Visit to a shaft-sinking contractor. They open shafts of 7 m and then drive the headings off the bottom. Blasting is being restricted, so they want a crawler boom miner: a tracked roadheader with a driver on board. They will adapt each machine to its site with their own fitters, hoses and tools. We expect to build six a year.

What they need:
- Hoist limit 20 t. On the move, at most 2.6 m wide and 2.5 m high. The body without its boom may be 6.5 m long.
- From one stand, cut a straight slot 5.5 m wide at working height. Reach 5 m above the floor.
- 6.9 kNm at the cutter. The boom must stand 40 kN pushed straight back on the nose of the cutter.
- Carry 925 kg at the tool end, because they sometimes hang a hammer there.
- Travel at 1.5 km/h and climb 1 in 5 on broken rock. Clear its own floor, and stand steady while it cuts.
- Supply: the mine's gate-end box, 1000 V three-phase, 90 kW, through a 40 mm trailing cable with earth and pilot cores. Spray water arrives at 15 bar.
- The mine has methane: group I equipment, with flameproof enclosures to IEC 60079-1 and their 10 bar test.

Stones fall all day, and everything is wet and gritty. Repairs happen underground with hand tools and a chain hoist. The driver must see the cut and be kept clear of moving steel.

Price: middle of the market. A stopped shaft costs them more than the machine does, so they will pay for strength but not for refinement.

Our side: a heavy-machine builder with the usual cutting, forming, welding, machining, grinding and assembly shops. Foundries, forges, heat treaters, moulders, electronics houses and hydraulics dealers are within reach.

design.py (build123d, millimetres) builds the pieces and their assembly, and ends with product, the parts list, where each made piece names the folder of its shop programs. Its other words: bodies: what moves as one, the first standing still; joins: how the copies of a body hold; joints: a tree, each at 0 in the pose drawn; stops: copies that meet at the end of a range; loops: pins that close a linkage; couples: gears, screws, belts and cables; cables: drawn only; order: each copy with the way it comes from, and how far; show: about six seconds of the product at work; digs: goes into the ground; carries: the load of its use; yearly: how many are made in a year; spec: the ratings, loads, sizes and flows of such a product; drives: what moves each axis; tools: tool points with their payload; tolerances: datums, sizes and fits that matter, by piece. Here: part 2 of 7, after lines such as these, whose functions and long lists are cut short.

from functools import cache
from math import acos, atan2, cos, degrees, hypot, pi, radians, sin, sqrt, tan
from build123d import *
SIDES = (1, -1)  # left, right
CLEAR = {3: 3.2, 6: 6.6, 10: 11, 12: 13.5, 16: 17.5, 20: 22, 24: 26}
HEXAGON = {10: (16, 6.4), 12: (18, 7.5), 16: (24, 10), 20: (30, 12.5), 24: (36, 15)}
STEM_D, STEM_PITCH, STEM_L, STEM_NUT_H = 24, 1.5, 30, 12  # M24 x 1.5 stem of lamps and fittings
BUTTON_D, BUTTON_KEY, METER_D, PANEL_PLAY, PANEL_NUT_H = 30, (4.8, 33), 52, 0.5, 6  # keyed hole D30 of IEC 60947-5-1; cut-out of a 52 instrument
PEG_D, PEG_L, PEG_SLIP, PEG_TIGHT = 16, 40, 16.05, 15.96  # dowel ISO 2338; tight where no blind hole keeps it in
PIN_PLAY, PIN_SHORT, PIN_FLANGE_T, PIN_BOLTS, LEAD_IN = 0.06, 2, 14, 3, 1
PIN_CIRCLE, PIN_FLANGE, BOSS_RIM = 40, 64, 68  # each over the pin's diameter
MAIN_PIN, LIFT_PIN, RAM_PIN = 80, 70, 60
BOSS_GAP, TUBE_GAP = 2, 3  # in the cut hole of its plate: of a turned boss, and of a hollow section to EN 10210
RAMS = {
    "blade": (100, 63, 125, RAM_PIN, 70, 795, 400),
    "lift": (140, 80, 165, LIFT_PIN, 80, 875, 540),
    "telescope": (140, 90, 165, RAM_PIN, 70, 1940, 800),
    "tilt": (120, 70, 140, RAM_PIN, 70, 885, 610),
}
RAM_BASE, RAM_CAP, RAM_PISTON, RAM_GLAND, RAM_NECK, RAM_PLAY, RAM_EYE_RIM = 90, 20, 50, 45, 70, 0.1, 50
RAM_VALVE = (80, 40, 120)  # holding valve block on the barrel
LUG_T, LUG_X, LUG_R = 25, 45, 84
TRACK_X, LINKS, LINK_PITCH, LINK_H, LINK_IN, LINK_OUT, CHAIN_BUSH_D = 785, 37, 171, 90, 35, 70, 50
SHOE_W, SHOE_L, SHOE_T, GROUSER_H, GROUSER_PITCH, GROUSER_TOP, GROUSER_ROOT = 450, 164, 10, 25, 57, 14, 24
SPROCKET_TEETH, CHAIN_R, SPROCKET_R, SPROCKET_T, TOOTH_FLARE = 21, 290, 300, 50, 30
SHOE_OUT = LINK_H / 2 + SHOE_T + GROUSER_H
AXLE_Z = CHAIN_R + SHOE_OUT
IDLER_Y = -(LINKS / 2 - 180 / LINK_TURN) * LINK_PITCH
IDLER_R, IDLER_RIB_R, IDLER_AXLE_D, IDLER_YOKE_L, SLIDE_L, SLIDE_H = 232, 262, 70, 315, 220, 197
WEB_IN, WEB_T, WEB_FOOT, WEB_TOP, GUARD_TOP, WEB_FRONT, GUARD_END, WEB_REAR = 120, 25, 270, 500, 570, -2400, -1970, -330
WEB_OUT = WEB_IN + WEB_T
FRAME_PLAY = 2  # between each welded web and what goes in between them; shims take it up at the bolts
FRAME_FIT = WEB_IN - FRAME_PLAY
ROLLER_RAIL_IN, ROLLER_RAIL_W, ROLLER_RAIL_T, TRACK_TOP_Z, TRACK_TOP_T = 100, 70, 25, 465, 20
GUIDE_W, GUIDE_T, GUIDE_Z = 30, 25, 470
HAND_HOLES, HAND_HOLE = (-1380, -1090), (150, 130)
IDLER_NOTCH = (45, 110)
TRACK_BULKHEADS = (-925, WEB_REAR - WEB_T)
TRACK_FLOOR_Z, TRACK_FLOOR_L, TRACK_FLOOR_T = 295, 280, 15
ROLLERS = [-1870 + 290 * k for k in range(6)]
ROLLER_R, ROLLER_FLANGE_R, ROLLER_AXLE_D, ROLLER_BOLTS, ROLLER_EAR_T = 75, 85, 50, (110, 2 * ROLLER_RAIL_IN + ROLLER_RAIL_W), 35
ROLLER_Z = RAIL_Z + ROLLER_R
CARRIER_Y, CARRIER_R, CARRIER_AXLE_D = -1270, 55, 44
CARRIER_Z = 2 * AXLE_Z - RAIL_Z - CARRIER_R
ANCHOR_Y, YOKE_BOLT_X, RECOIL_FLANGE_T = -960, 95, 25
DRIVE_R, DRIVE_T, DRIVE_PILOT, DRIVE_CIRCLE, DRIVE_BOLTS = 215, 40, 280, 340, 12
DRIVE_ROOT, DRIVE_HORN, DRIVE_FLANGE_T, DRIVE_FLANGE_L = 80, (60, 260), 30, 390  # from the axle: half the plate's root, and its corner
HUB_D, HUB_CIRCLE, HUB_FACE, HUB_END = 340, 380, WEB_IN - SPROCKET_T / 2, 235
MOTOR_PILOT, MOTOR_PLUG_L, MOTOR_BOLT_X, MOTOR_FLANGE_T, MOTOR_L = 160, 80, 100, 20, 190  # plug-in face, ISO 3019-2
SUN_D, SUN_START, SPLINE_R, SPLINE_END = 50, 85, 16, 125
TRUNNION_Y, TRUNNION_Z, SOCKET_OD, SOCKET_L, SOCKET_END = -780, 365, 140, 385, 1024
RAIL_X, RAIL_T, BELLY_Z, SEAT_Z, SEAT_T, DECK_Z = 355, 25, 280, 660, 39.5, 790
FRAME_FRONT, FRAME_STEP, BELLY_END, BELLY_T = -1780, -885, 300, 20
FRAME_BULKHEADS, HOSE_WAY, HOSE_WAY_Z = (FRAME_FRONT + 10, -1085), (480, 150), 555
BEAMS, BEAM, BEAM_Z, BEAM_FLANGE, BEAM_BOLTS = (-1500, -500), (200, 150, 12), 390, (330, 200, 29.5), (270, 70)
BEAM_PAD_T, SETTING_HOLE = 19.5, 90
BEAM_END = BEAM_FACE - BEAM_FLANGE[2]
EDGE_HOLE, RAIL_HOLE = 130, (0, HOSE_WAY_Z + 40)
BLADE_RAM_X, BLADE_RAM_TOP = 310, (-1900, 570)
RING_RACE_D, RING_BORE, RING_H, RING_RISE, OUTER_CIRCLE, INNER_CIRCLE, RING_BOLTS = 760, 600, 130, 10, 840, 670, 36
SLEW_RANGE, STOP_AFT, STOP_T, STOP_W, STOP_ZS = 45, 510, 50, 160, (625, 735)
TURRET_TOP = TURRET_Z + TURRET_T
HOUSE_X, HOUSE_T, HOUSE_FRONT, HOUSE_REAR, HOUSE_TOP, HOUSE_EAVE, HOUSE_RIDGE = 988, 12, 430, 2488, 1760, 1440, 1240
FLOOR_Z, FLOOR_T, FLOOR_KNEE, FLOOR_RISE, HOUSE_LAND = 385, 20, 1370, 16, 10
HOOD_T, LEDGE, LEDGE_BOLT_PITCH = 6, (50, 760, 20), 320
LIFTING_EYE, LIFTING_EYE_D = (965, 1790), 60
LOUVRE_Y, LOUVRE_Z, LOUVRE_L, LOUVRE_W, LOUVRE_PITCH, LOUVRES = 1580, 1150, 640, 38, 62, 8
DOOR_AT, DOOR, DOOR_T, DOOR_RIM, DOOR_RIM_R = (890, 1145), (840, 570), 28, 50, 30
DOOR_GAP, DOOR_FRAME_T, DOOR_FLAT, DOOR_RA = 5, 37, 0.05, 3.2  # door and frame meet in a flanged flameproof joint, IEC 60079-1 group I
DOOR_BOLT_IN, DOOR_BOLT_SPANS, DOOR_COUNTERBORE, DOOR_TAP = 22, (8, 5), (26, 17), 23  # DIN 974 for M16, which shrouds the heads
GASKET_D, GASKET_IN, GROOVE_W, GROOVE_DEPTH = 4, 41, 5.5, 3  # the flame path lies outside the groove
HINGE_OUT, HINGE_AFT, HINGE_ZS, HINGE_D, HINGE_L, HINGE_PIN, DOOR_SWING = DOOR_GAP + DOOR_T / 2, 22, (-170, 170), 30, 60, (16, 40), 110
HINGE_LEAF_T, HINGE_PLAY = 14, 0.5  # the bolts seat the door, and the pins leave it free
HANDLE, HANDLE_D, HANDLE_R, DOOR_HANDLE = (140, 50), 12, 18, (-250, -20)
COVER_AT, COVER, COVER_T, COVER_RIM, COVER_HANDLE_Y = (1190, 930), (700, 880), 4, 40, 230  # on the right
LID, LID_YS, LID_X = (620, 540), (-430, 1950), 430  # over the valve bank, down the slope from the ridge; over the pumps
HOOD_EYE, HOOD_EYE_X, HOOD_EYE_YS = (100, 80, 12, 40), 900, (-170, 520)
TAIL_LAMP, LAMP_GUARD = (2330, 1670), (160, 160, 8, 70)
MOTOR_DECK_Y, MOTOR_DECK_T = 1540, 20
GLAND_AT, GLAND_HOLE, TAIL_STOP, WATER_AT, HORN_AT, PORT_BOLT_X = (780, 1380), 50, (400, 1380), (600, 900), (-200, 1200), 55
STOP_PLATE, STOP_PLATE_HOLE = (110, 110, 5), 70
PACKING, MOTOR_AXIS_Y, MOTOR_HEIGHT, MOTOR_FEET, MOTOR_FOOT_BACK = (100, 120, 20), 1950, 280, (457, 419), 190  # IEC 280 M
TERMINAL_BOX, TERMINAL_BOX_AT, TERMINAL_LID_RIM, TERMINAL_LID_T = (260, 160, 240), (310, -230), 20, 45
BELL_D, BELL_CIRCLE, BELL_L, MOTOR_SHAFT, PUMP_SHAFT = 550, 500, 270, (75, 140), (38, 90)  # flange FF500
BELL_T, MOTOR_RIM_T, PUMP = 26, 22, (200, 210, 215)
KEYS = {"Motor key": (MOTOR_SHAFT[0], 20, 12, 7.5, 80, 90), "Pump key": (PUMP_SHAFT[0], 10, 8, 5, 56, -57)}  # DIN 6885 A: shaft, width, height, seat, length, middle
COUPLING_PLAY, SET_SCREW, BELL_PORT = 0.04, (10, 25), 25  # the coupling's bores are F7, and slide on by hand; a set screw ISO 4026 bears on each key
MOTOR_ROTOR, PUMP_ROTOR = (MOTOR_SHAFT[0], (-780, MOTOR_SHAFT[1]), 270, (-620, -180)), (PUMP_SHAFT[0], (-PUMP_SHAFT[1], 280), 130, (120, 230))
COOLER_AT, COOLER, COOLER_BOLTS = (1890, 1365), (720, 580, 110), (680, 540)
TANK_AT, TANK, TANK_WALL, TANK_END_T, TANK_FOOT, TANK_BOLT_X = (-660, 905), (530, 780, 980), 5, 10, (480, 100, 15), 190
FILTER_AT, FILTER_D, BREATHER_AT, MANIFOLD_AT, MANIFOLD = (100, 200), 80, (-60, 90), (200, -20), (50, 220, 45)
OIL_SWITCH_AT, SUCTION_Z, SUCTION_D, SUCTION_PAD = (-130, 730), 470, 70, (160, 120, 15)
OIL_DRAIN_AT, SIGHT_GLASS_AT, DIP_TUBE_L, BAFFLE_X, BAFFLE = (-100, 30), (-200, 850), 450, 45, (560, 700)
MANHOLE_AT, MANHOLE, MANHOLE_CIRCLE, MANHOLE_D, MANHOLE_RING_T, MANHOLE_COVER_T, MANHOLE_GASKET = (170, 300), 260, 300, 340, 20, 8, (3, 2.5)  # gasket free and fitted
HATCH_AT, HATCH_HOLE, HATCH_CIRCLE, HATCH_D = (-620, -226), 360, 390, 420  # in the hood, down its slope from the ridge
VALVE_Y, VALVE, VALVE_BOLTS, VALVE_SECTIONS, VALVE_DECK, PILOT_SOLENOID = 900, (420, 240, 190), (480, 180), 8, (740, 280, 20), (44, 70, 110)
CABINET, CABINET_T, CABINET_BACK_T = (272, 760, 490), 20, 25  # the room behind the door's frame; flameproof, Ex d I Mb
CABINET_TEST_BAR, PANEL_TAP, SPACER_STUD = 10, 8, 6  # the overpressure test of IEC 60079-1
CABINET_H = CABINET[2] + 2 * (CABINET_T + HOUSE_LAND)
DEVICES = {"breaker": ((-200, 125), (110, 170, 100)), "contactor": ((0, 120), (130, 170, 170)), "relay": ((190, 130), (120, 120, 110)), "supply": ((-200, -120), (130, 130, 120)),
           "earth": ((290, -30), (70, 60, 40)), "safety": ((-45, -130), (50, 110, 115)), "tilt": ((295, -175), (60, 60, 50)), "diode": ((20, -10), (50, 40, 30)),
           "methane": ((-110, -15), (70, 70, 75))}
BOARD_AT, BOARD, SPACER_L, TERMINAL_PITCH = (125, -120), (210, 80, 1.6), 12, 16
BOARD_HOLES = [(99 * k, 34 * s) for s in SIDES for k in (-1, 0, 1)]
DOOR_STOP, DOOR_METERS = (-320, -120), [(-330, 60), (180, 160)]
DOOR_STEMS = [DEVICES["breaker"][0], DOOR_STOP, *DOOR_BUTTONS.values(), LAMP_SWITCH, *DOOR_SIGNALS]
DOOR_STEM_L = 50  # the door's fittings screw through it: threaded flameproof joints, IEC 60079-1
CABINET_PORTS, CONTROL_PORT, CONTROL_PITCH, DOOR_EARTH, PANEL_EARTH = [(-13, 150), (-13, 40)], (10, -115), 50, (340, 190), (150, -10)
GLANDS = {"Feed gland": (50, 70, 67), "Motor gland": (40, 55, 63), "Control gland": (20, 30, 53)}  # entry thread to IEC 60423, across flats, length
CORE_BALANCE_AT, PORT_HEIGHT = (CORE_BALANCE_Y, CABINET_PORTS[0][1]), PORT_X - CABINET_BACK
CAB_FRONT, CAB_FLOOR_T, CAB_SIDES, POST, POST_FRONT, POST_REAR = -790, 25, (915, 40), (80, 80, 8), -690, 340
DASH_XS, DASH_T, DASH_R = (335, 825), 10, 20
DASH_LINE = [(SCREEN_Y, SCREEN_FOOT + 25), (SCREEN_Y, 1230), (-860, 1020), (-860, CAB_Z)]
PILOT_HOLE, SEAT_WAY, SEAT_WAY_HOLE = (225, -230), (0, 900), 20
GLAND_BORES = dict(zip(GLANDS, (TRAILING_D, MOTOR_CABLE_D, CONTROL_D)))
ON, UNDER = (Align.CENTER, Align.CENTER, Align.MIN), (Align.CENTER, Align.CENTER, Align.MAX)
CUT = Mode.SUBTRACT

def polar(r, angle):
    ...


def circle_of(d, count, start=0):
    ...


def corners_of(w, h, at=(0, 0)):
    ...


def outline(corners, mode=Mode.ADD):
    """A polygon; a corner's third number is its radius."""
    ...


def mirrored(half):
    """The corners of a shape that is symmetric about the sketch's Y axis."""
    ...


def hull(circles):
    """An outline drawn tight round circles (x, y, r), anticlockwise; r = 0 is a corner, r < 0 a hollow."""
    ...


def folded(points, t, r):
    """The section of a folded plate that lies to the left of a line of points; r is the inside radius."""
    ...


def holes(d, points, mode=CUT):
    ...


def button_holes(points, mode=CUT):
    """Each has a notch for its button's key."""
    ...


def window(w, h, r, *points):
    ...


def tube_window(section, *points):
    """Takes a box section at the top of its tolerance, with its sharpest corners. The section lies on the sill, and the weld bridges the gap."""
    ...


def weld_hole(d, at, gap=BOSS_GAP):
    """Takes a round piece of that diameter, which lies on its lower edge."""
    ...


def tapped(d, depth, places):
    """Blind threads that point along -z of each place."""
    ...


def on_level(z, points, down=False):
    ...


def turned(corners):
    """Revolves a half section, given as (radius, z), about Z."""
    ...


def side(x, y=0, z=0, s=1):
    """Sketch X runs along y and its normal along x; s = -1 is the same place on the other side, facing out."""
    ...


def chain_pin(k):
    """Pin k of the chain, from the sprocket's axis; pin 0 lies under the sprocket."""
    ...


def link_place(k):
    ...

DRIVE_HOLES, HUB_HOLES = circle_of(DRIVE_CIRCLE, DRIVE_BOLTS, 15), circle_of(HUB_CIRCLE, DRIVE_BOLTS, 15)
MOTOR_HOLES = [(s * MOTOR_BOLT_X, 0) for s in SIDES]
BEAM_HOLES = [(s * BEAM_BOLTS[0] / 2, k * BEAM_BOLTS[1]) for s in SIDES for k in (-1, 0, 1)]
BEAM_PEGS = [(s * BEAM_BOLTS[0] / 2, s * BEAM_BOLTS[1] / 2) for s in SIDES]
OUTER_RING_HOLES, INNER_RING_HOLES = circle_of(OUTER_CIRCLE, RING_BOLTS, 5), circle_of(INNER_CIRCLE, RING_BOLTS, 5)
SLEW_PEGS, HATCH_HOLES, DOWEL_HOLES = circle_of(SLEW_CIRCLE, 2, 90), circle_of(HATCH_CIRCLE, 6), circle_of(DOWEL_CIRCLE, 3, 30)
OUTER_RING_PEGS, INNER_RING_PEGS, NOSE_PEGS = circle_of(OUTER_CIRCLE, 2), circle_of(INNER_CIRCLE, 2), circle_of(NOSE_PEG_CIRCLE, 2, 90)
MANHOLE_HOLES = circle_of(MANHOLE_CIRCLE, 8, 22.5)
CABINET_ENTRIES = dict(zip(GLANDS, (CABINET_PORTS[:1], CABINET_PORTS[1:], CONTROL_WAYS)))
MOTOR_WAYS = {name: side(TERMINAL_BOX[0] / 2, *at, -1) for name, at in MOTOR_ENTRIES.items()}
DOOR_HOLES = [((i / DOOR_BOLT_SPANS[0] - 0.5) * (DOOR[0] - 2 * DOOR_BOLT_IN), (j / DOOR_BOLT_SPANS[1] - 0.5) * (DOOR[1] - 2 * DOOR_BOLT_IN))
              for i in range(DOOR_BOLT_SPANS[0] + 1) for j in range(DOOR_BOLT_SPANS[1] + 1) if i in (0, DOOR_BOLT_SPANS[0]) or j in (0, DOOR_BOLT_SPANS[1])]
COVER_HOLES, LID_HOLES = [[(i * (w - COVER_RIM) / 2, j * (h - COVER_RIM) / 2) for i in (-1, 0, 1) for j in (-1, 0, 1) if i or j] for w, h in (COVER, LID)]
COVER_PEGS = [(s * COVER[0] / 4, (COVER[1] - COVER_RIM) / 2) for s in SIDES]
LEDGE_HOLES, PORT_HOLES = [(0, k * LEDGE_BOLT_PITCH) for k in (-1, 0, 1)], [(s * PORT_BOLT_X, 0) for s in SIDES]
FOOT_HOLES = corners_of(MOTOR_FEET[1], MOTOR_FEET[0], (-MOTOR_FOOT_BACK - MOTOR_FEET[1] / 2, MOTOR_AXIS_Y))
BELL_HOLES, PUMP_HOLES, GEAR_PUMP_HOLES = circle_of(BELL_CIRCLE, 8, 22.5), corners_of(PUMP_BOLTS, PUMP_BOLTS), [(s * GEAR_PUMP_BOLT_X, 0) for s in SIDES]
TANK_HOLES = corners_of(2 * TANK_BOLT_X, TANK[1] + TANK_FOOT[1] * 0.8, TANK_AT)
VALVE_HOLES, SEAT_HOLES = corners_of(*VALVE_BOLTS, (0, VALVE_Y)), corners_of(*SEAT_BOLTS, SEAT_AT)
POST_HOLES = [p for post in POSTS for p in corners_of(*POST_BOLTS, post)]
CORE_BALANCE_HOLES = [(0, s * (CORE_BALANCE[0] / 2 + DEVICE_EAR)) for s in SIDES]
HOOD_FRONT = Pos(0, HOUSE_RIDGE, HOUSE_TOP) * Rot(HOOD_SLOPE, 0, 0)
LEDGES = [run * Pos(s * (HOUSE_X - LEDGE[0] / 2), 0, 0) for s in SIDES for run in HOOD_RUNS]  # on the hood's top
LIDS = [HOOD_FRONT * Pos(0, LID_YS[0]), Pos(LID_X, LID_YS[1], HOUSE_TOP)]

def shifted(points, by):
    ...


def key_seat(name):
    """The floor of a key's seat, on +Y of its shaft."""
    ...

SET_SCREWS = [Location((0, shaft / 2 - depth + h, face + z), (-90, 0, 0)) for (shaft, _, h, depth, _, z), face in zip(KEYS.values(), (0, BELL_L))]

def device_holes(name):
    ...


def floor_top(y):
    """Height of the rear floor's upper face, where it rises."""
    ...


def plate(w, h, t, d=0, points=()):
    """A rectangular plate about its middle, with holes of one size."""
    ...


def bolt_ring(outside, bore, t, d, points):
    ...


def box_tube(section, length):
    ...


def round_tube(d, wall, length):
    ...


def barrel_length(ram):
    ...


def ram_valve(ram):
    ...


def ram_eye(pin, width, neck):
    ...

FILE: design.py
@cache
def make_barrel(ram):
    """Along z from its eye, with the holding valve on -y."""
    bore, rod, outside, pin, width = RAMS[ram][:5]
    top, floor = barrel_length(ram), RAM_BASE + RAM_CAP
    with BuildPart() as part:
        turned([(0, RAM_BASE), (outside / 2 - 6, RAM_BASE), (outside / 2, RAM_BASE + 6), (outside / 2, top - 6), (outside / 2 - 6, top),
                (rod / 2 + RAM_PLAY / 2, top), (rod / 2 + RAM_PLAY / 2, top - RAM_GLAND), (bore / 2, top - RAM_GLAND), (bore / 2, floor), (0, floor)])
        ram_eye(pin, width, RAM_BASE + 1)
        with Locations(ram_valve(ram)):
            Box(*RAM_VALVE)
    return part.part


@cache
def make_rod(ram):
    """Along -z from its eye, with the piston at the far end."""
    bore, rod, _, pin, width, closed, _ = RAMS[ram]
    end, piston = RAM_BASE + RAM_CAP - closed, (bore - RAM_PLAY) / 2
    with BuildPart() as part:
        turned([(0, end), (piston, end), (piston, end + RAM_PISTON), (rod / 2, end + RAM_PISTON), (rod / 2, 2 - RAM_NECK), (0, 2 - RAM_NECK)])
        ram_eye(pin, width, 1 - RAM_NECK)
    return part.part


# ---------------------------------------------------------------- Track units

def web_outline():
    ear = [(CARRIER_Y + 110, WEB_TOP), (CARRIER_Y + 45, CARRIER_Z + 45, 30), (CARRIER_Y - 45, CARRIER_Z + 45, 30), (CARRIER_Y - 110, WEB_TOP)]
    guard = [(GUARD_END + 60, WEB_TOP), (GUARD_END, GUARD_TOP, 40), (WEB_FRONT + 110, GUARD_TOP, 40), (WEB_FRONT, GUIDE_Z + GUIDE_T, 20)]
    outline([(WEB_REAR, WEB_FOOT), (WEB_REAR, WEB_TOP), *ear, *guard, (WEB_FRONT, WEB_FOOT)])


def web_holes():
    weld_hole(SOCKET_OD, (TRUNNION_Y, TRUNNION_Z))
    holes(CLEAR[20], [(CARRIER_Y, CARRIER_Z), (ANCHOR_Y, AXLE_Z)])


@cache
def make_inner_web():
    with BuildPart() as part:
        with BuildSketch():
            web_outline()
            web_holes()
            holes(20, [p for y in BEAMS for p in shifted(BEAM_HOLES, (y, BEAM_Z))])
        extrude(amount=WEB_T)
    return part.part


@cache
def make_drive_plate():
    """Goes on from the inner web, and carries the travel gearbox."""
    with BuildPart() as part:
        with BuildSketch():
            upper = [(DRIVE_R, DRIVE_R / 2, 100), (*DRIVE_HORN, 20), (WEB_REAR, DRIVE_ROOT)]
            outline(upper + [(y, -z, *r) for y, z, *r in upper[::-1]])
            Circle(DRIVE_PILOT / 2, mode=CUT)
            holes(CLEAR[16], DRIVE_HOLES)
        extrude(amount=DRIVE_T)
    return part.part


@cache
def make_drive_flange():
    """Lies on the drive plate's edge and closes on the whole width of the track frame, where its square end leaves a V for the weld.
    X runs out from the plate's outer face; it steps back for the sprocket and the chain."""
    with BuildPart() as part:
        with BuildSketch():
            outline([(-DRIVE_T, 0), (WEB_IN + WEB_OUT, 0), (WEB_IN + WEB_OUT, 22, 10), (75, 22, 40), (75, 165, 40), (35, 230, 100), (35, 300, 100), (10, DRIVE_FLANGE_L, 10),
                     (-DRIVE_T - 10, DRIVE_FLANGE_L, 10), (-115, 260, 60), (-115, 140, 60)])
        extrude(amount=DRIVE_FLANGE_T)
    return part.part


@cache
def make_outer_web():
    with BuildPart() as part:
        with BuildSketch():
            web_outline()
            web_holes()
            window(*HAND_HOLE, 15, *[(y, AXLE_Z + 10) for y in HAND_HOLES])
            window(2 * IDLER_NOTCH[0], IDLER_NOTCH[1], 35, (WEB_FRONT, AXLE_Z + 10))
        extrude(amount=WEB_T)
    return part.part


@cache
def make_roller_rail():
    """Y runs aft; the rollers' bolts lie on its middle line."""
    with BuildPart() as part:
        with BuildSketch():
            with Locations((0, (WEB_FRONT + WEB_REAR) / 2)):
                Rectangle(ROLLER_RAIL_W, WEB_REAR - WEB_FRONT)
            holes(16, [(0, y + s * ROLLER_BOLTS[0] / 2) for y in ROLLERS for s in SIDES])
        extrude(amount=ROLLER_RAIL_T)
    return part.part


@cache
def make_track_frame_top():
    return plate(2 * WEB_IN, WEB_REAR - GUARD_END, TRACK_TOP_T)


@cache
def make_track_frame_floor():
    """Over the last roller; it makes a closed box of the frame's end."""
    return plate(2 * WEB_IN, TRACK_FLOOR_L, TRACK_FLOOR_T)


@cache
def make_track_bulkhead():
    """Its tongue reaches down between the rollers' flanges."""
    with BuildPart() as part:
        with BuildSketch():
            outline(mirrored([(LINK_OUT, WEB_FOOT - ROLLER_RAIL_T + 3), (LINK_OUT, WEB_FOOT, 10), (WEB_IN, WEB_FOOT), (WEB_IN, TRACK_TOP_Z)]))
        extrude(amount=WEB_T)
    return part.part


@cache
def make_idler_guide():
    return plate(GUIDE_W, GUARD_END - WEB_FRONT - 10, GUIDE_T)


@cache
def make_sprocket():
    """Hunting teeth: the chain's bushes lie in every second gap."""
    seat = CHAIN_BUSH_D / 2 + 0.05
    x, y = polar(seat, 90 + TOOTH_FLARE)
    flank = polar(60, TOOTH_FLARE)
    with BuildPart() as part:
        with BuildSketch():
            Circle(SPROCKET_R)
            with PolarLocations(CHAIN_R, SPROCKET_TEETH, start_angle=-90):
                Circle(seat, mode=CUT)
                outline([(x, -y), (x + flank[0], -y - flank[1]), (x + flank[0], y + flank[1]), (x, y)], CUT)
            Circle(HUB_D / 2, mode=CUT)
            holes(CLEAR[16], HUB_HOLES)
        extrude(amount=SPROCKET_T)
    return part.part


@cache
def make_track():
    """Sealed chain with triple-grouser shoes, about the sprocket's axis."""
    face, sole = -LINK_H / 2 + 1, -LINK_H / 2 - SHOE_T
    grouser = [(-GROUSER_ROOT / 2, sole), (-GROUSER_TOP / 2, -SHOE_OUT), (GROUSER_TOP / 2, -SHOE_OUT), (GROUSER_ROOT / 2, sole)]
    links = [link_place(k) for k in range(LINKS)]
    with BuildPart() as part:
        with BuildSketch(Plane.XY.offset(LINK_IN), Plane.XY.offset(-LINK_OUT)):
            with Locations(*links):
                outline([(-LINK_PITCH / 2 - 18, -18), (-LINK_PITCH / 2 + 22, -LINK_H / 2), (LINK_PITCH / 2 - 22, -LINK_H / 2), (LINK_PITCH / 2 + 18, -18),
                         (LINK_PITCH / 2 + 18, 28), (LINK_PITCH / 2 - 16, LINK_H / 2), (-LINK_PITCH / 2 + 16, LINK_H / 2), (-LINK_PITCH / 2 - 18, 28)])
        extrude(amount=LINK_OUT - LINK_IN)
        with BuildSketch():
            with Locations(*links):
                outline([(-SHOE_L / 2, sole), *[(x + k * GROUSER_PITCH, y) for k in (-1, 0, 1) for x, y in grouser], (SHOE_L / 2, sole), (SHOE_L / 2, face), (-SHOE_L / 2, face)])
        extrude(amount=SHOE_W / 2, both=True)
        with Locations(*[chain_pin(k) for k in range(LINKS)]):
            Cylinder(CHAIN_BUSH_D / 2, 2 * LINK_OUT + 2)
        with Locations(*[link * Location((x, sole, z), (90, 0, 0)) for link in links for x, z in corners_of(GROUSER_PITCH, LINK_IN + LINK_OUT)]):
            Cylinder(12, 10, align=ON)  # shoe bolts
    return part.part


@cache
def make_roller_axle():
    """Along z, with an end collar under each rail."""
    top = WEB_FOOT - ROLLER_RAIL_T - ROLLER_Z
    with BuildPart() as part:
        Cylinder(ROLLER_AXLE_D / 2, ROLLER_BOLTS[1])
        with BuildSketch(Plane.XY.offset(ROLLER_RAIL_IN), Plane.XY.offset(-ROLLER_RAIL_IN - ROLLER_RAIL_W)):
            Circle(38)
            outline(mirrored([(75, top - ROLLER_EAR_T), (75, top)]))
        extrude(amount=ROLLER_RAIL_W)
        with Locations(*[Location((x, 0, z), (90, 0, 0)) for x, z in corners_of(*ROLLER_BOLTS)]):
            Hole(CLEAR[16] / 2)
    return part.part


def wheel(bore, half):
    """A wheel that is symmetric about z = 0, from the (radius, z) of its upper half."""
    with BuildPart() as part:
        turned([(r, -z) for r, z in half] + half[::-1])
        Hole(bore / 2 + 0.05)
    return part.part


@cache
def make_roller_shell():
    end = ROLLER_RAIL_IN - 0.5
    return wheel(ROLLER_AXLE_D, [(0, end), (50, end), (55, 92), (ROLLER_FLANGE_R, 90), (ROLLER_FLANGE_R, 80), (ROLLER_R, LINK_OUT + 4), (ROLLER_R, 25), (62, 15)])


@cache
def make_carrier_axle():
    with BuildPart() as part:
        Cylinder(CARRIER_AXLE_D / 2, 2 * FRAME_FIT)
        with Locations((0, 0, 80), (0, 0, -FRAME_FIT)):
            Cylinder(32, FRAME_FIT - 80, align=ON)
        tapped(20, 32, [*on_level(FRAME_FIT, [(0, 0)]), *on_level(-FRAME_FIT, [(0, 0)], True)])
    return part.part


@cache
def make_axle_shim():
    """Its thickness is chosen to suit the track frame as welded."""
    return round_tube(60, (60 - CLEAR[20]) / 2, FRAME_PLAY)


@cache
def make_carrier_shell():
    return wheel(CARRIER_AXLE_D, [(0, 79.5), (CARRIER_R, 79.5), (CARRIER_R, LINK_IN - 3), (CARRIER_R + 13, LINK_IN - 10)])


@cache
def make_idler_yoke():
    """Axle, slide blocks and yoke; X runs aft."""
    inner, low = 80, WEB_FOOT - AXLE_Z
    with BuildPart() as part:
        Cylinder(IDLER_AXLE_D / 2, 2 * inner + 2)
        with BuildSketch(Plane.XY.offset(inner), Plane.XY.offset(-FRAME_FIT)):
            outline([(-SLIDE_L / 2, low), (SLIDE_L / 2, low), (SLIDE_L / 2, -45), (IDLER_YOKE_L, -45), (IDLER_YOKE_L, 45), (SLIDE_L / 2, 45), (SLIDE_L / 2, low + SLIDE_H), (-SLIDE_L / 2, low + SLIDE_H)])
        extrude(amount=FRAME_FIT - inner)
        with Locations((IDLER_YOKE_L - 20, 0)):
            Box(40, 90, 2 * inner + 2)
        tapped(16, 32, [Location((IDLER_YOKE_L, 0, s * YOKE_BOLT_X), (0, 90, 0)) for s in SIDES])
    return part.part


@cache
def make_idler_wheel():
    return wheel(IDLER_AXLE_D, [(0, 79.5), (70, 79.5), (85, 20), (195, 20), (205, 75), (IDLER_R, 75), (IDLER_R, LINK_IN - 3), (IDLER_RIB_R, LINK_IN - 10)])


@cache
def make_recoil_unit():
    """Caged spring and grease cylinder, along z from the idler's yoke."""
    length, anchor = TRACK_BULKHEADS[0] - IDLER_Y - IDLER_YOKE_L, ANCHOR_Y - IDLER_Y - IDLER_YOKE_L
    coils = [c for z in range(70, 470, 50) for c in ((42, z), (76, z, 15), (76, z + 34, 15), (42, z + 34))]
    with BuildPart() as part:
        Box(2 * WEB_IN - 10, 90, RECOIL_FLANGE_T, align=ON)
        turned([(0, 1), (42, 1), *coils, (42, 470), (80, 470), (80, 495), (55, 495), (55, anchor), (0, anchor)])
        with Locations((0, 0, anchor)):
            Box(2 * FRAME_FIT, 120, 2 * (length - anchor))
        with Locations(*[(s * YOKE_BOLT_X, 0) for s in SIDES]):
            Hole(CLEAR[16] / 2, RECOIL_FLANGE_T + 1)
        tapped(20, 32, [Location((s * FRAME_FIT, 0, anchor), (0, 90 * s, 0)) for s in SIDES])
    return part.part

@cache
def make_travel_spindle():
    """The gearbox's fixed part, along z from the drive plate, with the motor's pocket."""
    pocket, bore = MOTOR_PLUG_L - DRIVE_T + 2, SUN_D / 2 + 0.05
    with BuildPart() as part:
        turned([(MOTOR_PILOT / 2, -DRIVE_T), (DRIVE_PILOT / 2 - 0.1, -DRIVE_T), (DRIVE_PILOT / 2 - 0.1, 0), (200, 0), (200, 30), (120, 30), (120, 110), (135, 110), (135, 150), (120, 150), (120, 200),
                (bore, 200), (bore, 170), (45, 170), (45, 150), (bore, 150), (bore, pocket), (MOTOR_PILOT / 2, pocket)])
        with Locations(*DRIVE_HOLES):
            Hole(16 / 2)
        tapped(16, 26, on_level(-DRIVE_T, MOTOR_HOLES, True))
    return part.part


@cache
def make_travel_hub():
    with BuildPart() as part:
        turned([(120.05, 32), (165, 32), (165, HUB_FACE - 30), (210, HUB_FACE - 30), (210, HUB_FACE), (HUB_D / 2 - 0.1, HUB_FACE), (HUB_D / 2 - 0.1, HUB_END - 10), (HUB_D / 2 - 10, HUB_END),
                (115, HUB_END), (105, HUB_END + 20), (45, HUB_END + 20), (45, HUB_END + 30), (0, HUB_END + 30), (0, 226), (SUN_D / 2 + 1, 226), (SUN_D / 2 + 1, 202), (120.05, 202),
                (120.05, 150.1), (135.05, 150.1), (135.05, 109.9), (120.05, 109.9)])
        with Locations(*HUB_HOLES):
            Hole(16 / 2)
        with Locations(*on_level(HUB_END, circle_of(274, 10))):
            Cylinder(10, 10, align=ON)  # cover screws
    return part.part


def sun(length, collar):
    """A gearbox's input shaft, along z from the motor's flange, with a socket for the motor's shaft."""
    with BuildPart() as part:
        turned([(0, SUN_START), (SUN_D / 2, SUN_START), (SUN_D / 2, collar + 0.1), (44, collar + 0.1), (44, collar + 19.9), (SUN_D / 2, collar + 19.9), (SUN_D / 2, length), (0, length)])
        with BuildSketch(Plane.XY.offset(SUN_START)):
            RegularPolygon(SPLINE_R + 0.02, 6)
        extrude(amount=SPLINE_END - SUN_START + 2, mode=CUT)
    return part.part


@cache
def make_travel_sun():
    return sun(225 + DRIVE_T, 150 + DRIVE_T)


@cache
def make_piston_motor():
    """Plug-in motor: z = 0 is its flange, the plug points to +z, the port block lies behind."""
    with BuildPart() as part:
        with BuildSketch():
            hull([(MOTOR_BOLT_X, 0, 20), (0, 1, 92), (-MOTOR_BOLT_X, 0, 20), (0, -1, 92)])
            holes(CLEAR[16], MOTOR_HOLES)
        extrude(amount=-MOTOR_FLANGE_T)
        turned([(0, 70 - MOTOR_L), (70, 70 - MOTOR_L), (70, -1), (MOTOR_PILOT / 2 - 0.05, -1), (MOTOR_PILOT / 2 - 0.05, 25), (60, MOTOR_PLUG_L), (0, MOTOR_PLUG_L)])
        with Locations((0, 0, -MOTOR_L)):
            Box(130, 160, 72, align=ON)
        with Locations((0, 0, -100)):
            Cylinder(45, 100, align=ON, mode=CUT)
            Cylinder(20.05, 200, align=ON, mode=CUT)
    return part.part


@cache
def make_piston_motor_shaft():
    with BuildPart() as part:
        turned([(0, -99.9), (44.5, -99.9), (44.5, -0.1), (20, -0.1), (20, SUN_START - 1), (0, SUN_START - 1)])
        with BuildSketch(Plane.XY.offset(SUN_START - 1)):
            RegularPolygon(SPLINE_R, 6)
        extrude(amount=SPLINE_END - SUN_START + 1)
    return part.part


# ---------------------------------------------------------------- Main frame

@cache
def make_frame_rail():
    """From the blade ram's eye to the tail; the cross beams pass through it, and the bar that sets the trunnion sockets in line."""
    floor = FLOOR_Z + FLOOR_T
    knee = FLOOR_KNEE - FLOOR_T * tan(radians(FLOOR_RISE / 2))
    with BuildPart() as part:
        with BuildSketch():
            outline([(FRAME_FRONT, BELLY_Z), (BELLY_END, BELLY_Z), (HOUSE_FRONT - 2 * HOUSE_LAND, floor), (knee, floor, 100), (HOUSE_REAR - HOUSE_LAND, floor_top(HOUSE_REAR - HOUSE_LAND)),
                     (HOUSE_REAR - HOUSE_LAND, DECK_Z), (CAB_FRONT, DECK_Z), (FRAME_STEP, SEAT_Z, 40), (FRAME_FRONT, SEAT_Z)])
            hull([(*BLADE_RAM_TOP, LUG_R), (FRAME_FRONT, BELLY_Z, 0), (FRAME_FRONT, SEAT_Z, 0)])
            weld_hole(RAM_PIN + BOSS_RIM, BLADE_RAM_TOP)
            tube_window(BEAM, *[(y, BEAM_Z) for y in BEAMS])
            holes(SETTING_HOLE, [(TRUNNION_Y, TRUNNION_Z)])
            holes(EDGE_HOLE, [RAIL_HOLE])
        extrude(amount=RAIL_T)
    return part.part


@cache
def make_belly_plate():
    with BuildPart() as part:
        with BuildSketch():
            with Locations((0, (FRAME_FRONT + BELLY_END) / 2)):
                RectangleRounded(2 * (RAIL_X + RAIL_T + 20), BELLY_END - FRAME_FRONT, 20)
            window(300, 400, 60, (0, -100), (0, -800))  # muck falls out here
        extrude(amount=BELLY_T)
    return part.part


@cache
def make_frame_bulkhead():
    with BuildPart() as part:
        with BuildSketch():
            outline(mirrored([(RAIL_X, BELLY_Z), (RAIL_X, SEAT_Z)]))
            window(HOSE_WAY[0] - 60, HOSE_WAY[1], 50, (0, HOSE_WAY_Z))
        extrude(amount=RAIL_T)
    return part.part


@cache
def make_frame_lug():
    root = FRAME_BULKHEADS[0]
    with BuildPart() as part:
        with BuildSketch():
            hull([(*BLADE_RAM_TOP, LUG_R), (root, BELLY_Z + 60, 0), (root, SEAT_Z, 0)])
            weld_hole(RAM_PIN + BOSS_RIM, BLADE_RAM_TOP)
        extrude(amount=LUG_T)
    return part.part


@cache
def make_ring_seat():
    """About the slew axis; its top is ground flat."""
    with BuildPart() as part:
        with BuildSketch():
            hull([(0, 0, OUTER_CIRCLE / 2 + 32), (RAIL_X + 20, STOP_AFT - 30, 30), (-RAIL_X - 20, STOP_AFT - 30, 30)])
            Circle(RING_BORE / 2 - 20, mode=CUT)
            holes(20, OUTER_RING_HOLES)
            holes(PEG_D, OUTER_RING_PEGS)
        extrude(amount=SEAT_T)
    return part.part


@cache
def make_slew_stop():
    """Stands between the rails behind the ring; the turret deck's dogs meet its horn."""
    low, high = STOP_ZS
    with BuildPart() as part:
        with BuildSketch():
            outline(mirrored([(RAIL_X, low), (RAIL_X, high, 20), (STOP_W / 2, high, 40), (STOP_W / 2, TURRET_TOP, 10)]))
        extrude(amount=STOP_T)
    return part.part


@cache
def make_cross_beam():
    return box_tube(BEAM, 2 * BEAM_END)


def beam_plate(t, peg):
    with BuildPart() as part:
        add(plate(*BEAM_FLANGE[:2], t, CLEAR[20], BEAM_HOLES))
        with Locations(*BEAM_PEGS):
            Hole(peg / 2)
    return part.part


@cache
def make_beam_flange():
    return beam_plate(BEAM_FLANGE[2], PEG_SLIP)


@cache
def make_beam_pad():
    """On a track frame's inner web; two dowels keep the frame where it was set."""
    return beam_plate(BEAM_PAD_T, PEG_D)


@cache
def make_cab_floor():
    edge, toe = -RAIL_X - RAIL_T - 20, (DASH_XS[0] - 2 * DASH_T, DASH_LINE[-1][0] - DASH_T)
    with BuildPart() as part:
        with BuildSketch():
            outline([(edge, CAB_FRONT, 30), (toe[0], CAB_FRONT, 20), (*toe, 10), (HOUSE_X, toe[1], 30), (HOUSE_X, HOUSE_FRONT), (edge, HOUSE_FRONT)])
            holes(16, POST_HOLES)
            holes(12, SEAT_HOLES)
            holes(EDGE_HOLE, [PILOT_HOLE])
        extrude(amount=CAB_FLOOR_T)
    return part.part


# ---------------------------------------------------------------- Rear housing

@cache
def make_house_floor():
    """Its tail rises, so that it clears the ground when the blade jacks the nose up."""
    rise = (HOUSE_REAR - FLOOR_KNEE) * tan(radians(FLOOR_RISE))
    with BuildPart() as part:
        with BuildSketch(Plane.YZ):
            folded([(HOUSE_FRONT - HOUSE_LAND, FLOOR_Z), (FLOOR_KNEE, FLOOR_Z), (HOUSE_REAR, FLOOR_Z + rise)], FLOOR_T, 3 * FLOOR_T)
        extrude(amount=HOUSE_X, both=True)
        with Locations(*TANK_HOLES):
            Hole(16 / 2)
    return part.part


def door_rim(inset, mode=Mode.ADD):
    RectangleRounded(DOOR[0] - 2 * inset, DOOR[1] - 2 * inset, DOOR_RIM + DOOR_RIM_R - inset, mode=mode)


def wall_blank():
    """What both sides of the housing have: the lifting eye, the louvres and the lamp's thread."""
    front, rear, low = HOUSE_FRONT - HOUSE_LAND, HOUSE_REAR + HOUSE_T + HOUSE_LAND, FLOOR_Z - HOUSE_LAND
    y, z = LIFTING_EYE
    outline([(front, low, 10), (FLOOR_KNEE, low, 90), (rear, low + (rear - FLOOR_KNEE) * tan(radians(FLOOR_RISE)), 10), (rear, HOUSE_TOP, 10), (HOUSE_RIDGE, HOUSE_TOP, 20), (HOUSE_FRONT, HOUSE_EAVE), (front, HOUSE_EAVE - HOUSE_LAND)])
    outline([(y - 280, z - 290), (y + 125, z - 290), (y + 125, z + 115, 40), (y - 120, z + 65, 40)])
    holes(LIFTING_EYE_D, [LIFTING_EYE])
    for k in range(LOUVRES):
        length = LOUVRE_L - max(0, k - 3) * 50 - 15 * k
        window(length, LOUVRE_W, 12, (LOUVRE_Y + 8 * k + length / 2, LOUVRE_Z + k * LOUVRE_PITCH))
    holes(STEM_D, [TAIL_LAMP])


@cache
def make_side_wall():
    with BuildPart() as part:
        with BuildSketch():
            wall_blank()
            window(DOOR[0] + TUBE_GAP, DOOR[1] + TUBE_GAP, 20, (DOOR_AT[0], DOOR_AT[1] + TUBE_GAP / 2))  # the door's frame lies on its sill
            holes(CLEAR[12], corners_of(*COOLER_BOLTS, COOLER_AT))
        extrude(amount=HOUSE_T)
    return part.part


@cache
def make_right_wall():
    """Its opening gives on the tank's manhole, drain, sight glass and suction valve."""
    with BuildPart() as part:
        with BuildSketch():
            wall_blank()
            window(COVER[0] - 2 * COVER_RIM, COVER[1] - 2 * COVER_RIM, 40, COVER_AT)
            holes(10, shifted(COVER_HOLES, COVER_AT))
            holes(PEG_TIGHT, shifted(COVER_PEGS, COVER_AT))
        extrude(amount=HOUSE_T)
    return part.part


@cache
def make_front_wall():
    with BuildPart() as part:
        with BuildSketch():
            outline(mirrored([(RAIL_X + RAIL_T + 0.5, DECK_Z + 0.5), (RAIL_X + RAIL_T + 0.5, FLOOR_Z + FLOOR_T), (HOUSE_X, FLOOR_Z + FLOOR_T), (HOUSE_X, HOUSE_EAVE - HOOD_T - 1)]))
            holes(STEM_D, [HORN_AT])
        extrude(amount=HOUSE_T)
    return part.part


@cache
def make_rear_wall():
    with BuildPart() as part:
        with BuildSketch():
            outline(mirrored([(HOUSE_X, floor_top(HOUSE_REAR) - FLOOR_T - 5), (HOUSE_X, HOUSE_TOP - HOOD_T)]))
            holes(GLAND_HOLE, [GLAND_AT])
            holes(10, shifted(PORT_HOLES, GLAND_AT))
            holes(STEM_D, [WATER_AT])
            holes(STOP_PLATE_HOLE, [TAIL_STOP])
        extrude(amount=HOUSE_T)
    return part.part


@cache
def make_stop_plate():
    """Thin enough for a stop button's nut."""
    with BuildPart() as part:
        with BuildSketch():
            RectangleRounded(*STOP_PLATE[:2], 10)
            button_holes([(0, 0)])
        extrude(amount=STOP_PLATE[2])
    return part.part


@cache
def make_valve_deck():
    """Lies on the rails, and brings the valve bank within reach of its lid."""
    return plate(*VALVE_DECK, 16, corners_of(*VALVE_BOLTS))


@cache
def make_motor_deck():
    with BuildPart() as part:
        with BuildSketch():
            outline(mirrored([(HOUSE_X, MOTOR_DECK_Y), (HOUSE_X, HOUSE_REAR)]))
            holes(20, FOOT_HOLES)
        extrude(amount=MOTOR_DECK_T)
    return part.part


@cache
def make_ledge():
    return plate(*LEDGE, 12, LEDGE_HOLES)


@cache
def make_hood():
    with BuildPart() as part:
        with BuildSketch(Plane.YZ):
            folded([(HOUSE_REAR + HOUSE_T, HOUSE_TOP), (HOUSE_RIDGE, HOUSE_TOP), (HOUSE_FRONT, HOUSE_EAVE)], HOOD_T, 2.5 * HOOD_T)
        extrude(amount=HOUSE_X - 2, both=True)
        with Locations(*[ledge * Pos(*p) for ledge in LEDGES for p in LEDGE_HOLES]):
            Hole(CLEAR[12] / 2, 2 * HOOD_T)
        with Locations(HOOD_FRONT * Pos(*HATCH_AT)):
            Hole(HATCH_HOLE / 2, 2 * HOOD_T)
            with Locations(*HATCH_HOLES):
                Hole(6 / 2, 2 * HOOD_T)
        for lid in LIDS:
            with BuildSketch(lid):
                RectangleRounded(LID[0] - 2 * COVER_RIM, LID[1] - 2 * COVER_RIM, 40)
                with Locations(*LID_HOLES):
                    Circle(6 / 2)
            extrude(amount=-2 * HOOD_T, mode=CUT)
    return part.part


@cache
def make_hood_lid():
    with BuildPart() as part:
        with BuildSketch():
            RectangleRounded(*LID, 20)
            holes(CLEAR[6], LID_HOLES)
        extrude(amount=COVER_T)
    return part.part


@cache
def make_hood_eye():
    w, h, t, d = HOOD_EYE
    with BuildPart() as part:
        with BuildSketch():
            hull([(w / 2, 0, 0), (0, h - 0.9 * d, 0.9 * d), (-w / 2, 0, 0)])
            holes(d, [(0, h - 0.9 * d)])
        extrude(amount=t)
    return part.part


@cache
def make_handle():
    """Bent from rod; its ends stand on z = 0."""
    w, h = HANDLE
    with BuildPart() as part:
        with BuildLine(Plane.YZ) as path:
            FilletPolyline((-w / 2, 0), (-w / 2, h), (w / 2, h), (w / 2, 0), radius=HANDLE_R)
        with BuildSketch(Pos(0, -w / 2)):
            Circle(HANDLE_D / 2)
        sweep(path=path.wire())
    return part.part


@cache
def make_hatch():
    """Over the return filter and the filler."""
    with BuildPart() as part:
        with BuildSketch():
            Circle(HATCH_D / 2)
            holes(CLEAR[6], HATCH_HOLES)
        extrude(amount=HOOD_T)
    return part.part


@cache
def make_lamp_guard():
    return box_tube(LAMP_GUARD[:3], LAMP_GUARD[3])


@cache
def make_cabinet_door():
    """z = 0 is the face of the flameproof joint, bare and greased."""
    with BuildPart() as part:
        with BuildSketch():
            RectangleRounded(*DOOR, 20)
            holes(BUTTON_D, DOOR_STEMS)
            holes(METER_D, DOOR_METERS)
        extrude(amount=DOOR_T)
        with Locations(*on_level(DOOR_T, DOOR_HOLES)):
            CounterBoreHole(CLEAR[16] / 2, DOOR_COUNTERBORE[0] / 2, DOOR_COUNTERBORE[1])
        with BuildSketch():
            door_rim(GASKET_IN)
            door_rim(GASKET_IN + GROOVE_W, CUT)
        extrude(amount=GROOVE_DEPTH, mode=CUT)
        tapped(6, PANEL_TAP, on_level(0, [DOOR_EARTH], True))
    return part.part


@cache
def make_hinge_knuckle():
    """The fixed half, with the pin; the wall lies toward -X."""
    with BuildPart() as part:
        Cylinder(HINGE_D / 2, HINGE_L, align=UNDER)
        Box(HINGE_OUT, HINGE_D - 4, HINGE_L, align=(Align.MAX, Align.CENTER, Align.MAX))
        Cylinder(HINGE_PIN[0] / 2, HINGE_PIN[1], align=ON)
    return part.part


@cache
def make_hinge_leaf():
    """Welded to the door's edge. Its heel meets the wall when the door stands wide open."""
    heel = 4
    with BuildPart() as part:
        with BuildSketch():
            hull([(0, 0, HINGE_D / 2), (*polar(HINGE_D, degrees(acos((heel - HINGE_OUT) / HINGE_D)) - DOOR_SWING), heel)])
            Rectangle(HINGE_LEAF_T, HINGE_AFT, align=(Align.CENTER, Align.MAX))
        extrude(amount=HINGE_L)
        Cylinder((HINGE_PIN[0] + HINGE_PLAY) / 2, HINGE_PIN[1] + 2, align=ON, mode=CUT)
    return part.part


@cache
def make_door_frame():
    """The cabinet's flange. The door is bolted down on its bare, greased face, metal to metal; the threads are blind."""
    with BuildPart() as part:
        with BuildSketch():
            RectangleRounded(*DOOR, 20)
            door_rim(DOOR_RIM, CUT)
        extrude(amount=DOOR_FRAME_T)
        tapped(16, DOOR_TAP, on_level(DOOR_FRAME_T, DOOR_HOLES))
    return part.part


@cache
def make_door_gasket():
    """An O-ring against dust and water; it lies on z = 0, the floor of its groove."""
    inset = GASKET_IN + GROOVE_W / 2
    with BuildPart() as part:
        with BuildSketch(Plane.XY.offset(GASKET_D / 2), mode=Mode.PRIVATE) as path:
            door_rim(inset)
        with BuildSketch(Plane.XZ):
            with Locations((DOOR[0] / 2 - inset, GASKET_D / 2)):
                Circle(GASKET_D / 2)
        sweep(path=path.sketch.wire())
    return part.part


@cache
def make_gland(name):
    """Its hexagon stands on z = 0; setting compound fills it round the cable's cores, and its cap grips the sheath."""
    thread, flats, length = GLANDS[name]
    with BuildPart() as part:
        turned([(0, -CABINET_T), (thread / 2, -CABINET_T), (thread / 2, 0), (flats / 2 - 2, 0), (flats / 2 - 2, length), (0, length)])
        with BuildSketch(Plane.XY, Plane.XY.offset(0.7 * length)):
            RegularPolygon(flats / 2, 6, major_radius=False)
        extrude(amount=0.2 * length)
        Hole(GLAND_BORES[name] / 2)
    return part.part


@cache
def make_grommet(hole, wall, bore):
    """Its flange stands on z = 0, and its lip snaps out behind the wall."""
    r = hole / 2
    with BuildPart() as part:
        turned([(0, -wall - 4), (r - 1, -wall - 4), (r + 0.8, -wall), (r, -wall), (r, 0), (r + 6, 0), (r + 6, 4), (0, 4)])
        Hole(bore / 2)
    return part.part


@cache
def make_service_cover():
    """Hangs on two dowels while its bolts are out."""
    with BuildPart() as part:
        with BuildSketch():
            RectangleRounded(*COVER, 20)
            holes(CLEAR[10], COVER_HOLES)
            holes(PEG_D + 1, COVER_PEGS)
        extrude(amount=COVER_T)
    return part.part


@cache
def make_cabinet_shell():
    """Top or bottom, between the two ends."""
    return plate(*CABINET[:2], CABINET_T)


PANEL_HOLES = {6: [*[p for name, (at, _) in DEVICES.items() for p in shifted(device_holes(name), at)], *shifted(CORE_BALANCE_HOLES, CORE_BALANCE_AT), PANEL_EARTH],
               3: shifted(BOARD_HOLES, BOARD_AT)}


@cache
def make_cabinet_back():
    """X runs aft, and its top is the inside; no thread goes through."""
    with BuildPart() as part:
        Box(CABINET[1] + 2 * (CABINET_T + HOUSE_LAND), CABINET_H, CABINET_BACK_T, align=ON)
        for d, points in PANEL_HOLES.items():
            tapped(d, PANEL_TAP, on_level(CABINET_BACK_T, points))
    return part.part


@cache
def make_cabinet_end():
    """Tapped for one gland a cable."""
    with BuildPart() as part:
        with BuildSketch():
            Rectangle(CABINET[0], CABINET_H)
            for name, points in CABINET_ENTRIES.items():
                holes(GLANDS[name][0], points)
        extrude(amount=CABINET_T)
    return part.part


@cache
def make_cabinet_front():
    return plate(CABINET[0], CABINET_H, CABINET_T)


# ---------------------------------------------------------------- Power pack

@cache
def make_tank_shell():
    w, length, h = TANK
    with BuildPart() as part:
        with BuildSketch(Plane.XZ):
            folded([(-w / 2, h), (-w / 2, 0), (w / 2, 0)], TANK_WALL, 2 * TANK_WALL)
        extrude(amount=length / 2 - TANK_END_T, both=True)
        with Locations(side(-w / 2, *MANHOLE_AT)):
            Hole(MANHOLE / 2, 2 * TANK_WALL)
    return part.part


@cache
def make_tank_baffle():
    """Between the return filter and the suction port; the oil goes round its front end."""
    return plate(*BAFFLE, TANK_WALL)


@cache
def make_manhole_ring():
    """Welded on the tank, whose wall closes its threads."""
    return bolt_ring(MANHOLE_D, MANHOLE, MANHOLE_RING_T, 10, MANHOLE_HOLES)


@cache
def make_manhole_gasket():
    return bolt_ring(MANHOLE_D, MANHOLE, MANHOLE_GASKET[0], CLEAR[10], MANHOLE_HOLES)


@cache
def make_manhole_cover():
    with BuildPart() as part:
        with BuildSketch():
            Circle(MANHOLE_D / 2)
            holes(CLEAR[10], MANHOLE_HOLES)
        extrude(amount=MANHOLE_COVER_T)
    return part.part


@cache
def make_tank_side():
    return plate(TANK[1] - 2 * TANK_END_T, TANK[2] - TANK_WALL, TANK_WALL)


@cache
def make_tank_front():
    return plate(TANK[0], TANK[2], TANK_END_T)


@cache
def make_tank_rear():
    with BuildPart() as part:
        with BuildSketch():
            Rectangle(TANK[0], TANK[2], align=(Align.CENTER, Align.MIN))
            holes(SUCTION_D, [(0, SUCTION_Z)])
            holes(STEM_D, [OIL_SWITCH_AT, OIL_DRAIN_AT, SIGHT_GLASS_AT])
        extrude(amount=TANK_END_T)
    return part.part


@cache
def make_suction_pad():
    """Welded on the tank, whose wall closes its threads."""
    with BuildPart() as part:
        with BuildSketch():
            RectangleRounded(*SUCTION_PAD[:2], 20)
            Circle(SUCTION_D / 2, mode=CUT)
            holes(10, PORT_HOLES)
        extrude(amount=SUCTION_PAD[2])
    return part.part


@cache
def make_tank_lid():
    with BuildPart() as part:
        with BuildSketch():
            RectangleRounded(TANK[0] + 20, TANK[1] + 20, 10)
            holes(FILTER_D + 1, [FILTER_AT])
            holes(10, shifted(PORT_HOLES, FILTER_AT))
            holes(STEM_D, [BREATHER_AT, MANIFOLD_AT])
        extrude(amount=TANK_END_T)
    return part.part


@cache
def make_tank_foot():
    """Y = 0 is the line of its bolts; it reaches under the tank toward -Y."""
    with BuildPart() as part:
        with BuildSketch():
            with Locations((0, -TANK_FOOT[1] / 4)):
                RectangleRounded(TANK_FOOT[0], TANK_FOOT[1], 10)
            holes(CLEAR[16], [(s * TANK_BOLT_X, 0) for s in SIDES])
        extrude(amount=TANK_FOOT[2])
    return part.part


def port_flange():
    with BuildSketch(mode=Mode.PRIVATE) as flange:
        hull([(PORT_BOLT_X, 0, 14), (0, 1, 46), (-PORT_BOLT_X, 0, 14), (0, -1, 46)])
        holes(CLEAR[10], PORT_HOLES)
    extrude(flange.sketch, amount=15)


@cache
def make_return_filter():
    with BuildPart() as part:
        port_flange()
        turned([(0, -350), (FILTER_D / 2, -350), (FILTER_D / 2, 90, 10), (0, 90)])
    return part.part


@cache
def make_suction_valve():
    with BuildPart() as part:
        port_flange()
        Cylinder(42, 70, align=ON)
        with Locations((0, 50, 45)):
            Box(20, 30, 20)
        Hole(SUCTION_D / 2 - 5)
    return part.part


@cache
def make_cable_gland():
    with BuildPart() as part:
        port_flange()
        turned([(0, 1), (40, 1), (40, 70), (34, 80), (34, 110), (44, 140), (0, 140)])
        Hole(GLAND_HOLE / 2 - 4)
    return part.part


def stemmed(head, behind=STEM_L, d=STEM_D):
    """A fitting with a threaded stem; its head, given as (radius, z), stands on z = 0."""
    with BuildPart() as part:
        turned([(0, -behind), (d / 2, -behind), (d / 2, 0), *head])
    return part.part


def button(head):
    """Its key lies in the notch of the panel's hole."""
    with BuildPart() as part:
        add(stemmed(head, d=BUTTON_D))
        Box(BUTTON_KEY[0] - PANEL_PLAY, BUTTON_KEY[1] - BUTTON_D / 2 - PANEL_PLAY, 3, align=(Align.CENTER, Align.MIN, Align.MAX))
    return part.part


def door_fitting(head):
    """Flameproof: its stem screws through the door, and a nut locks it."""
    return stemmed(head, DOOR_STEM_L, BUTTON_D)


def hexagon_nut(flats, d, h):
    with BuildPart() as part:
        with BuildSketch():
            RegularPolygon(flats / 2, 6, major_radius=False)
            Circle(d / 2, mode=CUT)
        extrude(amount=h)
    return part.part


@cache
def make_sight_glass():
    return stemmed([(20, 0), (20, 12), (14, 12), (14, 10), (0, 10)])


@cache
def make_breather():
    return stemmed([(18, 0), (18, 25), (40, 25), (40, 70, 10), (0, 70)])


@cache
def make_oil_switch():
    return stemmed([(20, 0), (20, 15), (16, 15), (16, 55), (0, 55)], 100)


@cache
def make_drain_manifold():
    """Its dip tube ends under the oil."""
    with BuildPart() as part:
        Cylinder(STEM_D / 2 - 1, DIP_TUBE_L, align=UNDER)
        Cylinder(STEM_D / 2, STEM_L, align=UNDER)
        Box(*MANIFOLD, align=ON)
    return part.part


@cache
def make_ball_valve():
    with BuildPart() as part:
        add(stemmed([(20, 0), (20, 45), (15, 45), (15, 75), (12, 80), (0, 80)]))
        with Locations((0, -24, 45)):
            Box(14, 12, 60)  # lever
    return part.part


@cache
def make_stop_button(kind=button):
    return kind([(20, 0), (20, 14), (12, 14), (12, 24), (30, 24), (30, 40, 12), (0, 40)])


@cache
def make_push_button(kind=button):
    return kind([(19, 0), (19, 16), (13, 16), (13, 21), (0, 21)])


@cache
def make_lamp_switch():
    with BuildPart() as part:
        add(door_fitting([(19, 0), (19, 16), (0, 16)]))
        with BuildSketch(Plane.XY.offset(16)):
            SlotOverall(36, 10, rotation=45)
        extrude(amount=14)
    return part.part


@cache
def make_signal_lamp():
    return door_fitting([(19, 0), (19, 10), (15, 10), (15, 20, 8), (0, 20)])


@cache
def make_meter(behind=STEM_L):
    return stemmed([(36, 0), (36, 16, 4), (30, 16), (30, 12), (0, 12)], behind, METER_D)


@cache
def make_lamp():
    return stemmed([(40, 0), (55, 15), (55, 55), (48, 55), (40, 63), (0, 63)])


@cache
def make_methane_head():
    """It breathes through a sintered filter in its nose."""
    return stemmed([(30, 0), (30, 40), (20, 40), (20, 60), (14, 60), (14, 55), (0, 55)])

@cache
def make_lamp_nut():
    return hexagon_nut(HEXAGON[STEM_D][0], STEM_D, STEM_NUT_H)


@cache
def make_button_nut():
    return hexagon_nut(38, BUTTON_D, PANEL_NUT_H)


@cache
def make_meter_nut():
    return round_tube(METER_D + 10, 5, PANEL_NUT_H)


@cache
def make_horn():
    return stemmed([(45, 0), (45, 45), (20, 55), (60, 130), (54, 130), (0, 60)])


@cache
def make_isolator_handle():
    """Its socket takes the breaker's shaft as the door shuts."""
    with BuildPart() as part:
        add(door_fitting([(40, 0), (40, 14), (16, 20), (16, 36), (0, 36)]))
        with Locations((0, 0, -DOOR_STEM_L)):
            Cylinder(7, 15, align=ON, mode=CUT)
        with BuildSketch(Plane.XY.offset(30)):
            hull([(0, 0, 20), (65, 65, 11)])
        extrude(amount=22)
    return part.part


def rotor(d, shaft, core_d, core, room=0):
    """A shaft with its core, each from and to along z; with room, the hollow that it runs in."""
    (a, b), (c, e) = [(low - room, high + room) for low, high in (shaft, core)]
    with BuildPart() as part:
        turned([(0, a), (d / 2 + room, a), (d / 2 + room, c), (core_d / 2 + 10 * room, c), (core_d / 2 + 10 * room, e), (d / 2 + room, e), (d / 2 + room, b), (0, b)])
    return part.part


@cache
def make_electric_motor():
    """Flameproof IEC 280 M on feet and flange; z = 0 is the flange's face, Y is up."""
    fins = [c for k in range(32) for c in (polar(240, k * 11.25 - 2), polar(268, k * 11.25 - 1), polar(268, k * 11.25 + 1), polar(240, k * 11.25 + 2)) if 0 <= k <= 18 or k >= 30]
    feet = [(y - MOTOR_AXIS_Y, x) for x, y in FOOT_HOLES]
    (w, h, length), (up, along) = TERMINAL_BOX, TERMINAL_BOX_AT
    lid = Plane((0, up + h / 2, along), x_dir=(1, 0, 0), z_dir=(0, 1, 0))
    with BuildPart() as part:
        turned([(0, -900), (200, -900), (262, -850), (262, -700), (205, -700), (205, -MOTOR_RIM_T), (BELL_D / 2, -MOTOR_RIM_T), (BELL_D / 2, 0), (225 - 0.1, 0), (225 - 0.1, 5), (0, 5)])
        with BuildSketch(Plane.XY.offset(-701)):
            outline(fins[-8:] + fins[:-8] + [(-170, -120), (-170, 30 - MOTOR_HEIGHT), (170, 30 - MOTOR_HEIGHT), (170, -120)])
        extrude(amount=600)
        with Locations(*[(s * (MOTOR_FEET[0] / 2 - 20), 15 - MOTOR_HEIGHT, -MOTOR_FOOT_BACK - MOTOR_FEET[1] / 2) for s in SIDES]):
            Box(120, 30, MOTOR_FEET[1] + 100)
        with Locations((0, up, along)):
            Box(w, h, length)  # terminal box
        with BuildSketch(lid):
            RectangleRounded(w + 2 * TERMINAL_LID_RIM, length + 2 * TERMINAL_LID_RIM, TERMINAL_LID_RIM)
        extrude(amount=TERMINAL_LID_T)  # its flange and lid
        with BuildSketch(lid.offset(TERMINAL_LID_T)):
            with Locations(*[(i * w / 2, j * length / 2) for i in (-1, 0, 1) for j in (-1, 0, 1) if i or j]):
                Circle(10)
                Circle(9, mode=CUT)
                RegularPolygon(5, 6, major_radius=False)
        extrude(amount=-6, mode=CUT)  # the lid's shrouded screws
        for name, place in MOTOR_WAYS.items():
            with Locations(place):
                Cylinder(GLANDS[name][0] / 2, CABINET_T + 4, align=UNDER, mode=CUT)
        with Locations(*[Location((x, 15 - MOTOR_HEIGHT, z), (90, 0, 0)) for x, z in feet]):
            Hole(24 / 2, 20)
        with Locations(*BELL_HOLES):
            Hole(18.5 / 2, MOTOR_RIM_T + 1)
        add(rotor(*MOTOR_ROTOR, 0.05), mode=CUT)
    return part.part


@cache
def make_key(name):
    _, w, h, _, length, _ = KEYS[name]
    with BuildPart() as part:
        with BuildSketch():
            SlotOverall(length, w)
        extrude(amount=h)
    return part.part


def keyed_rotor(sizes, key):
    _, w, h, _, length, _ = KEYS[key]
    with BuildPart() as part:
        add(rotor(*sizes))
        with BuildSketch(key_seat(key)):
            SlotOverall(length, w)
        extrude(amount=h, mode=CUT)
    return part.part


@cache
def make_electric_rotor():
    return keyed_rotor(MOTOR_ROTOR, "Motor key")


@cache
def make_motor_packing():
    return plate(*PACKING, CLEAR[20], [(0, 0)])


@cache
def make_coupling():
    """Slides on to the motor's shaft up to the step in its bore, and the pump's shaft slides into it."""
    end, motor, pump = BELL_L - PUMP_SHAFT[1] + 65, *[(shaft[0] + COUPLING_PLAY) / 2 for shaft in (MOTOR_SHAFT, PUMP_SHAFT)]
    with BuildPart() as part:
        turned([(motor, 40 + LEAD_IN), (motor + LEAD_IN, 40), (68, 40), (68, 115), (100, 115), (100, 195), (58, 195), (58, end), (pump + LEAD_IN, end), (pump, end - LEAD_IN),
                (pump, MOTOR_SHAFT[1]), (motor, MOTOR_SHAFT[1])])
        for (shaft, w, h, seat, _, _), reach in zip(KEYS.values(), (-BELL_L, BELL_L)):
            with BuildSketch(Plane.XY.offset(MOTOR_SHAFT[1])):
                Rectangle(w, shaft / 2 - seat + h + 0.3, align=(Align.CENTER, Align.MIN))
            extrude(amount=reach, mode=CUT)
        with Locations(*SET_SCREWS):
            Cylinder(SET_SCREW[0] / 2, 2 * SET_SCREW[1], align=ON, mode=CUT)
    return part.part
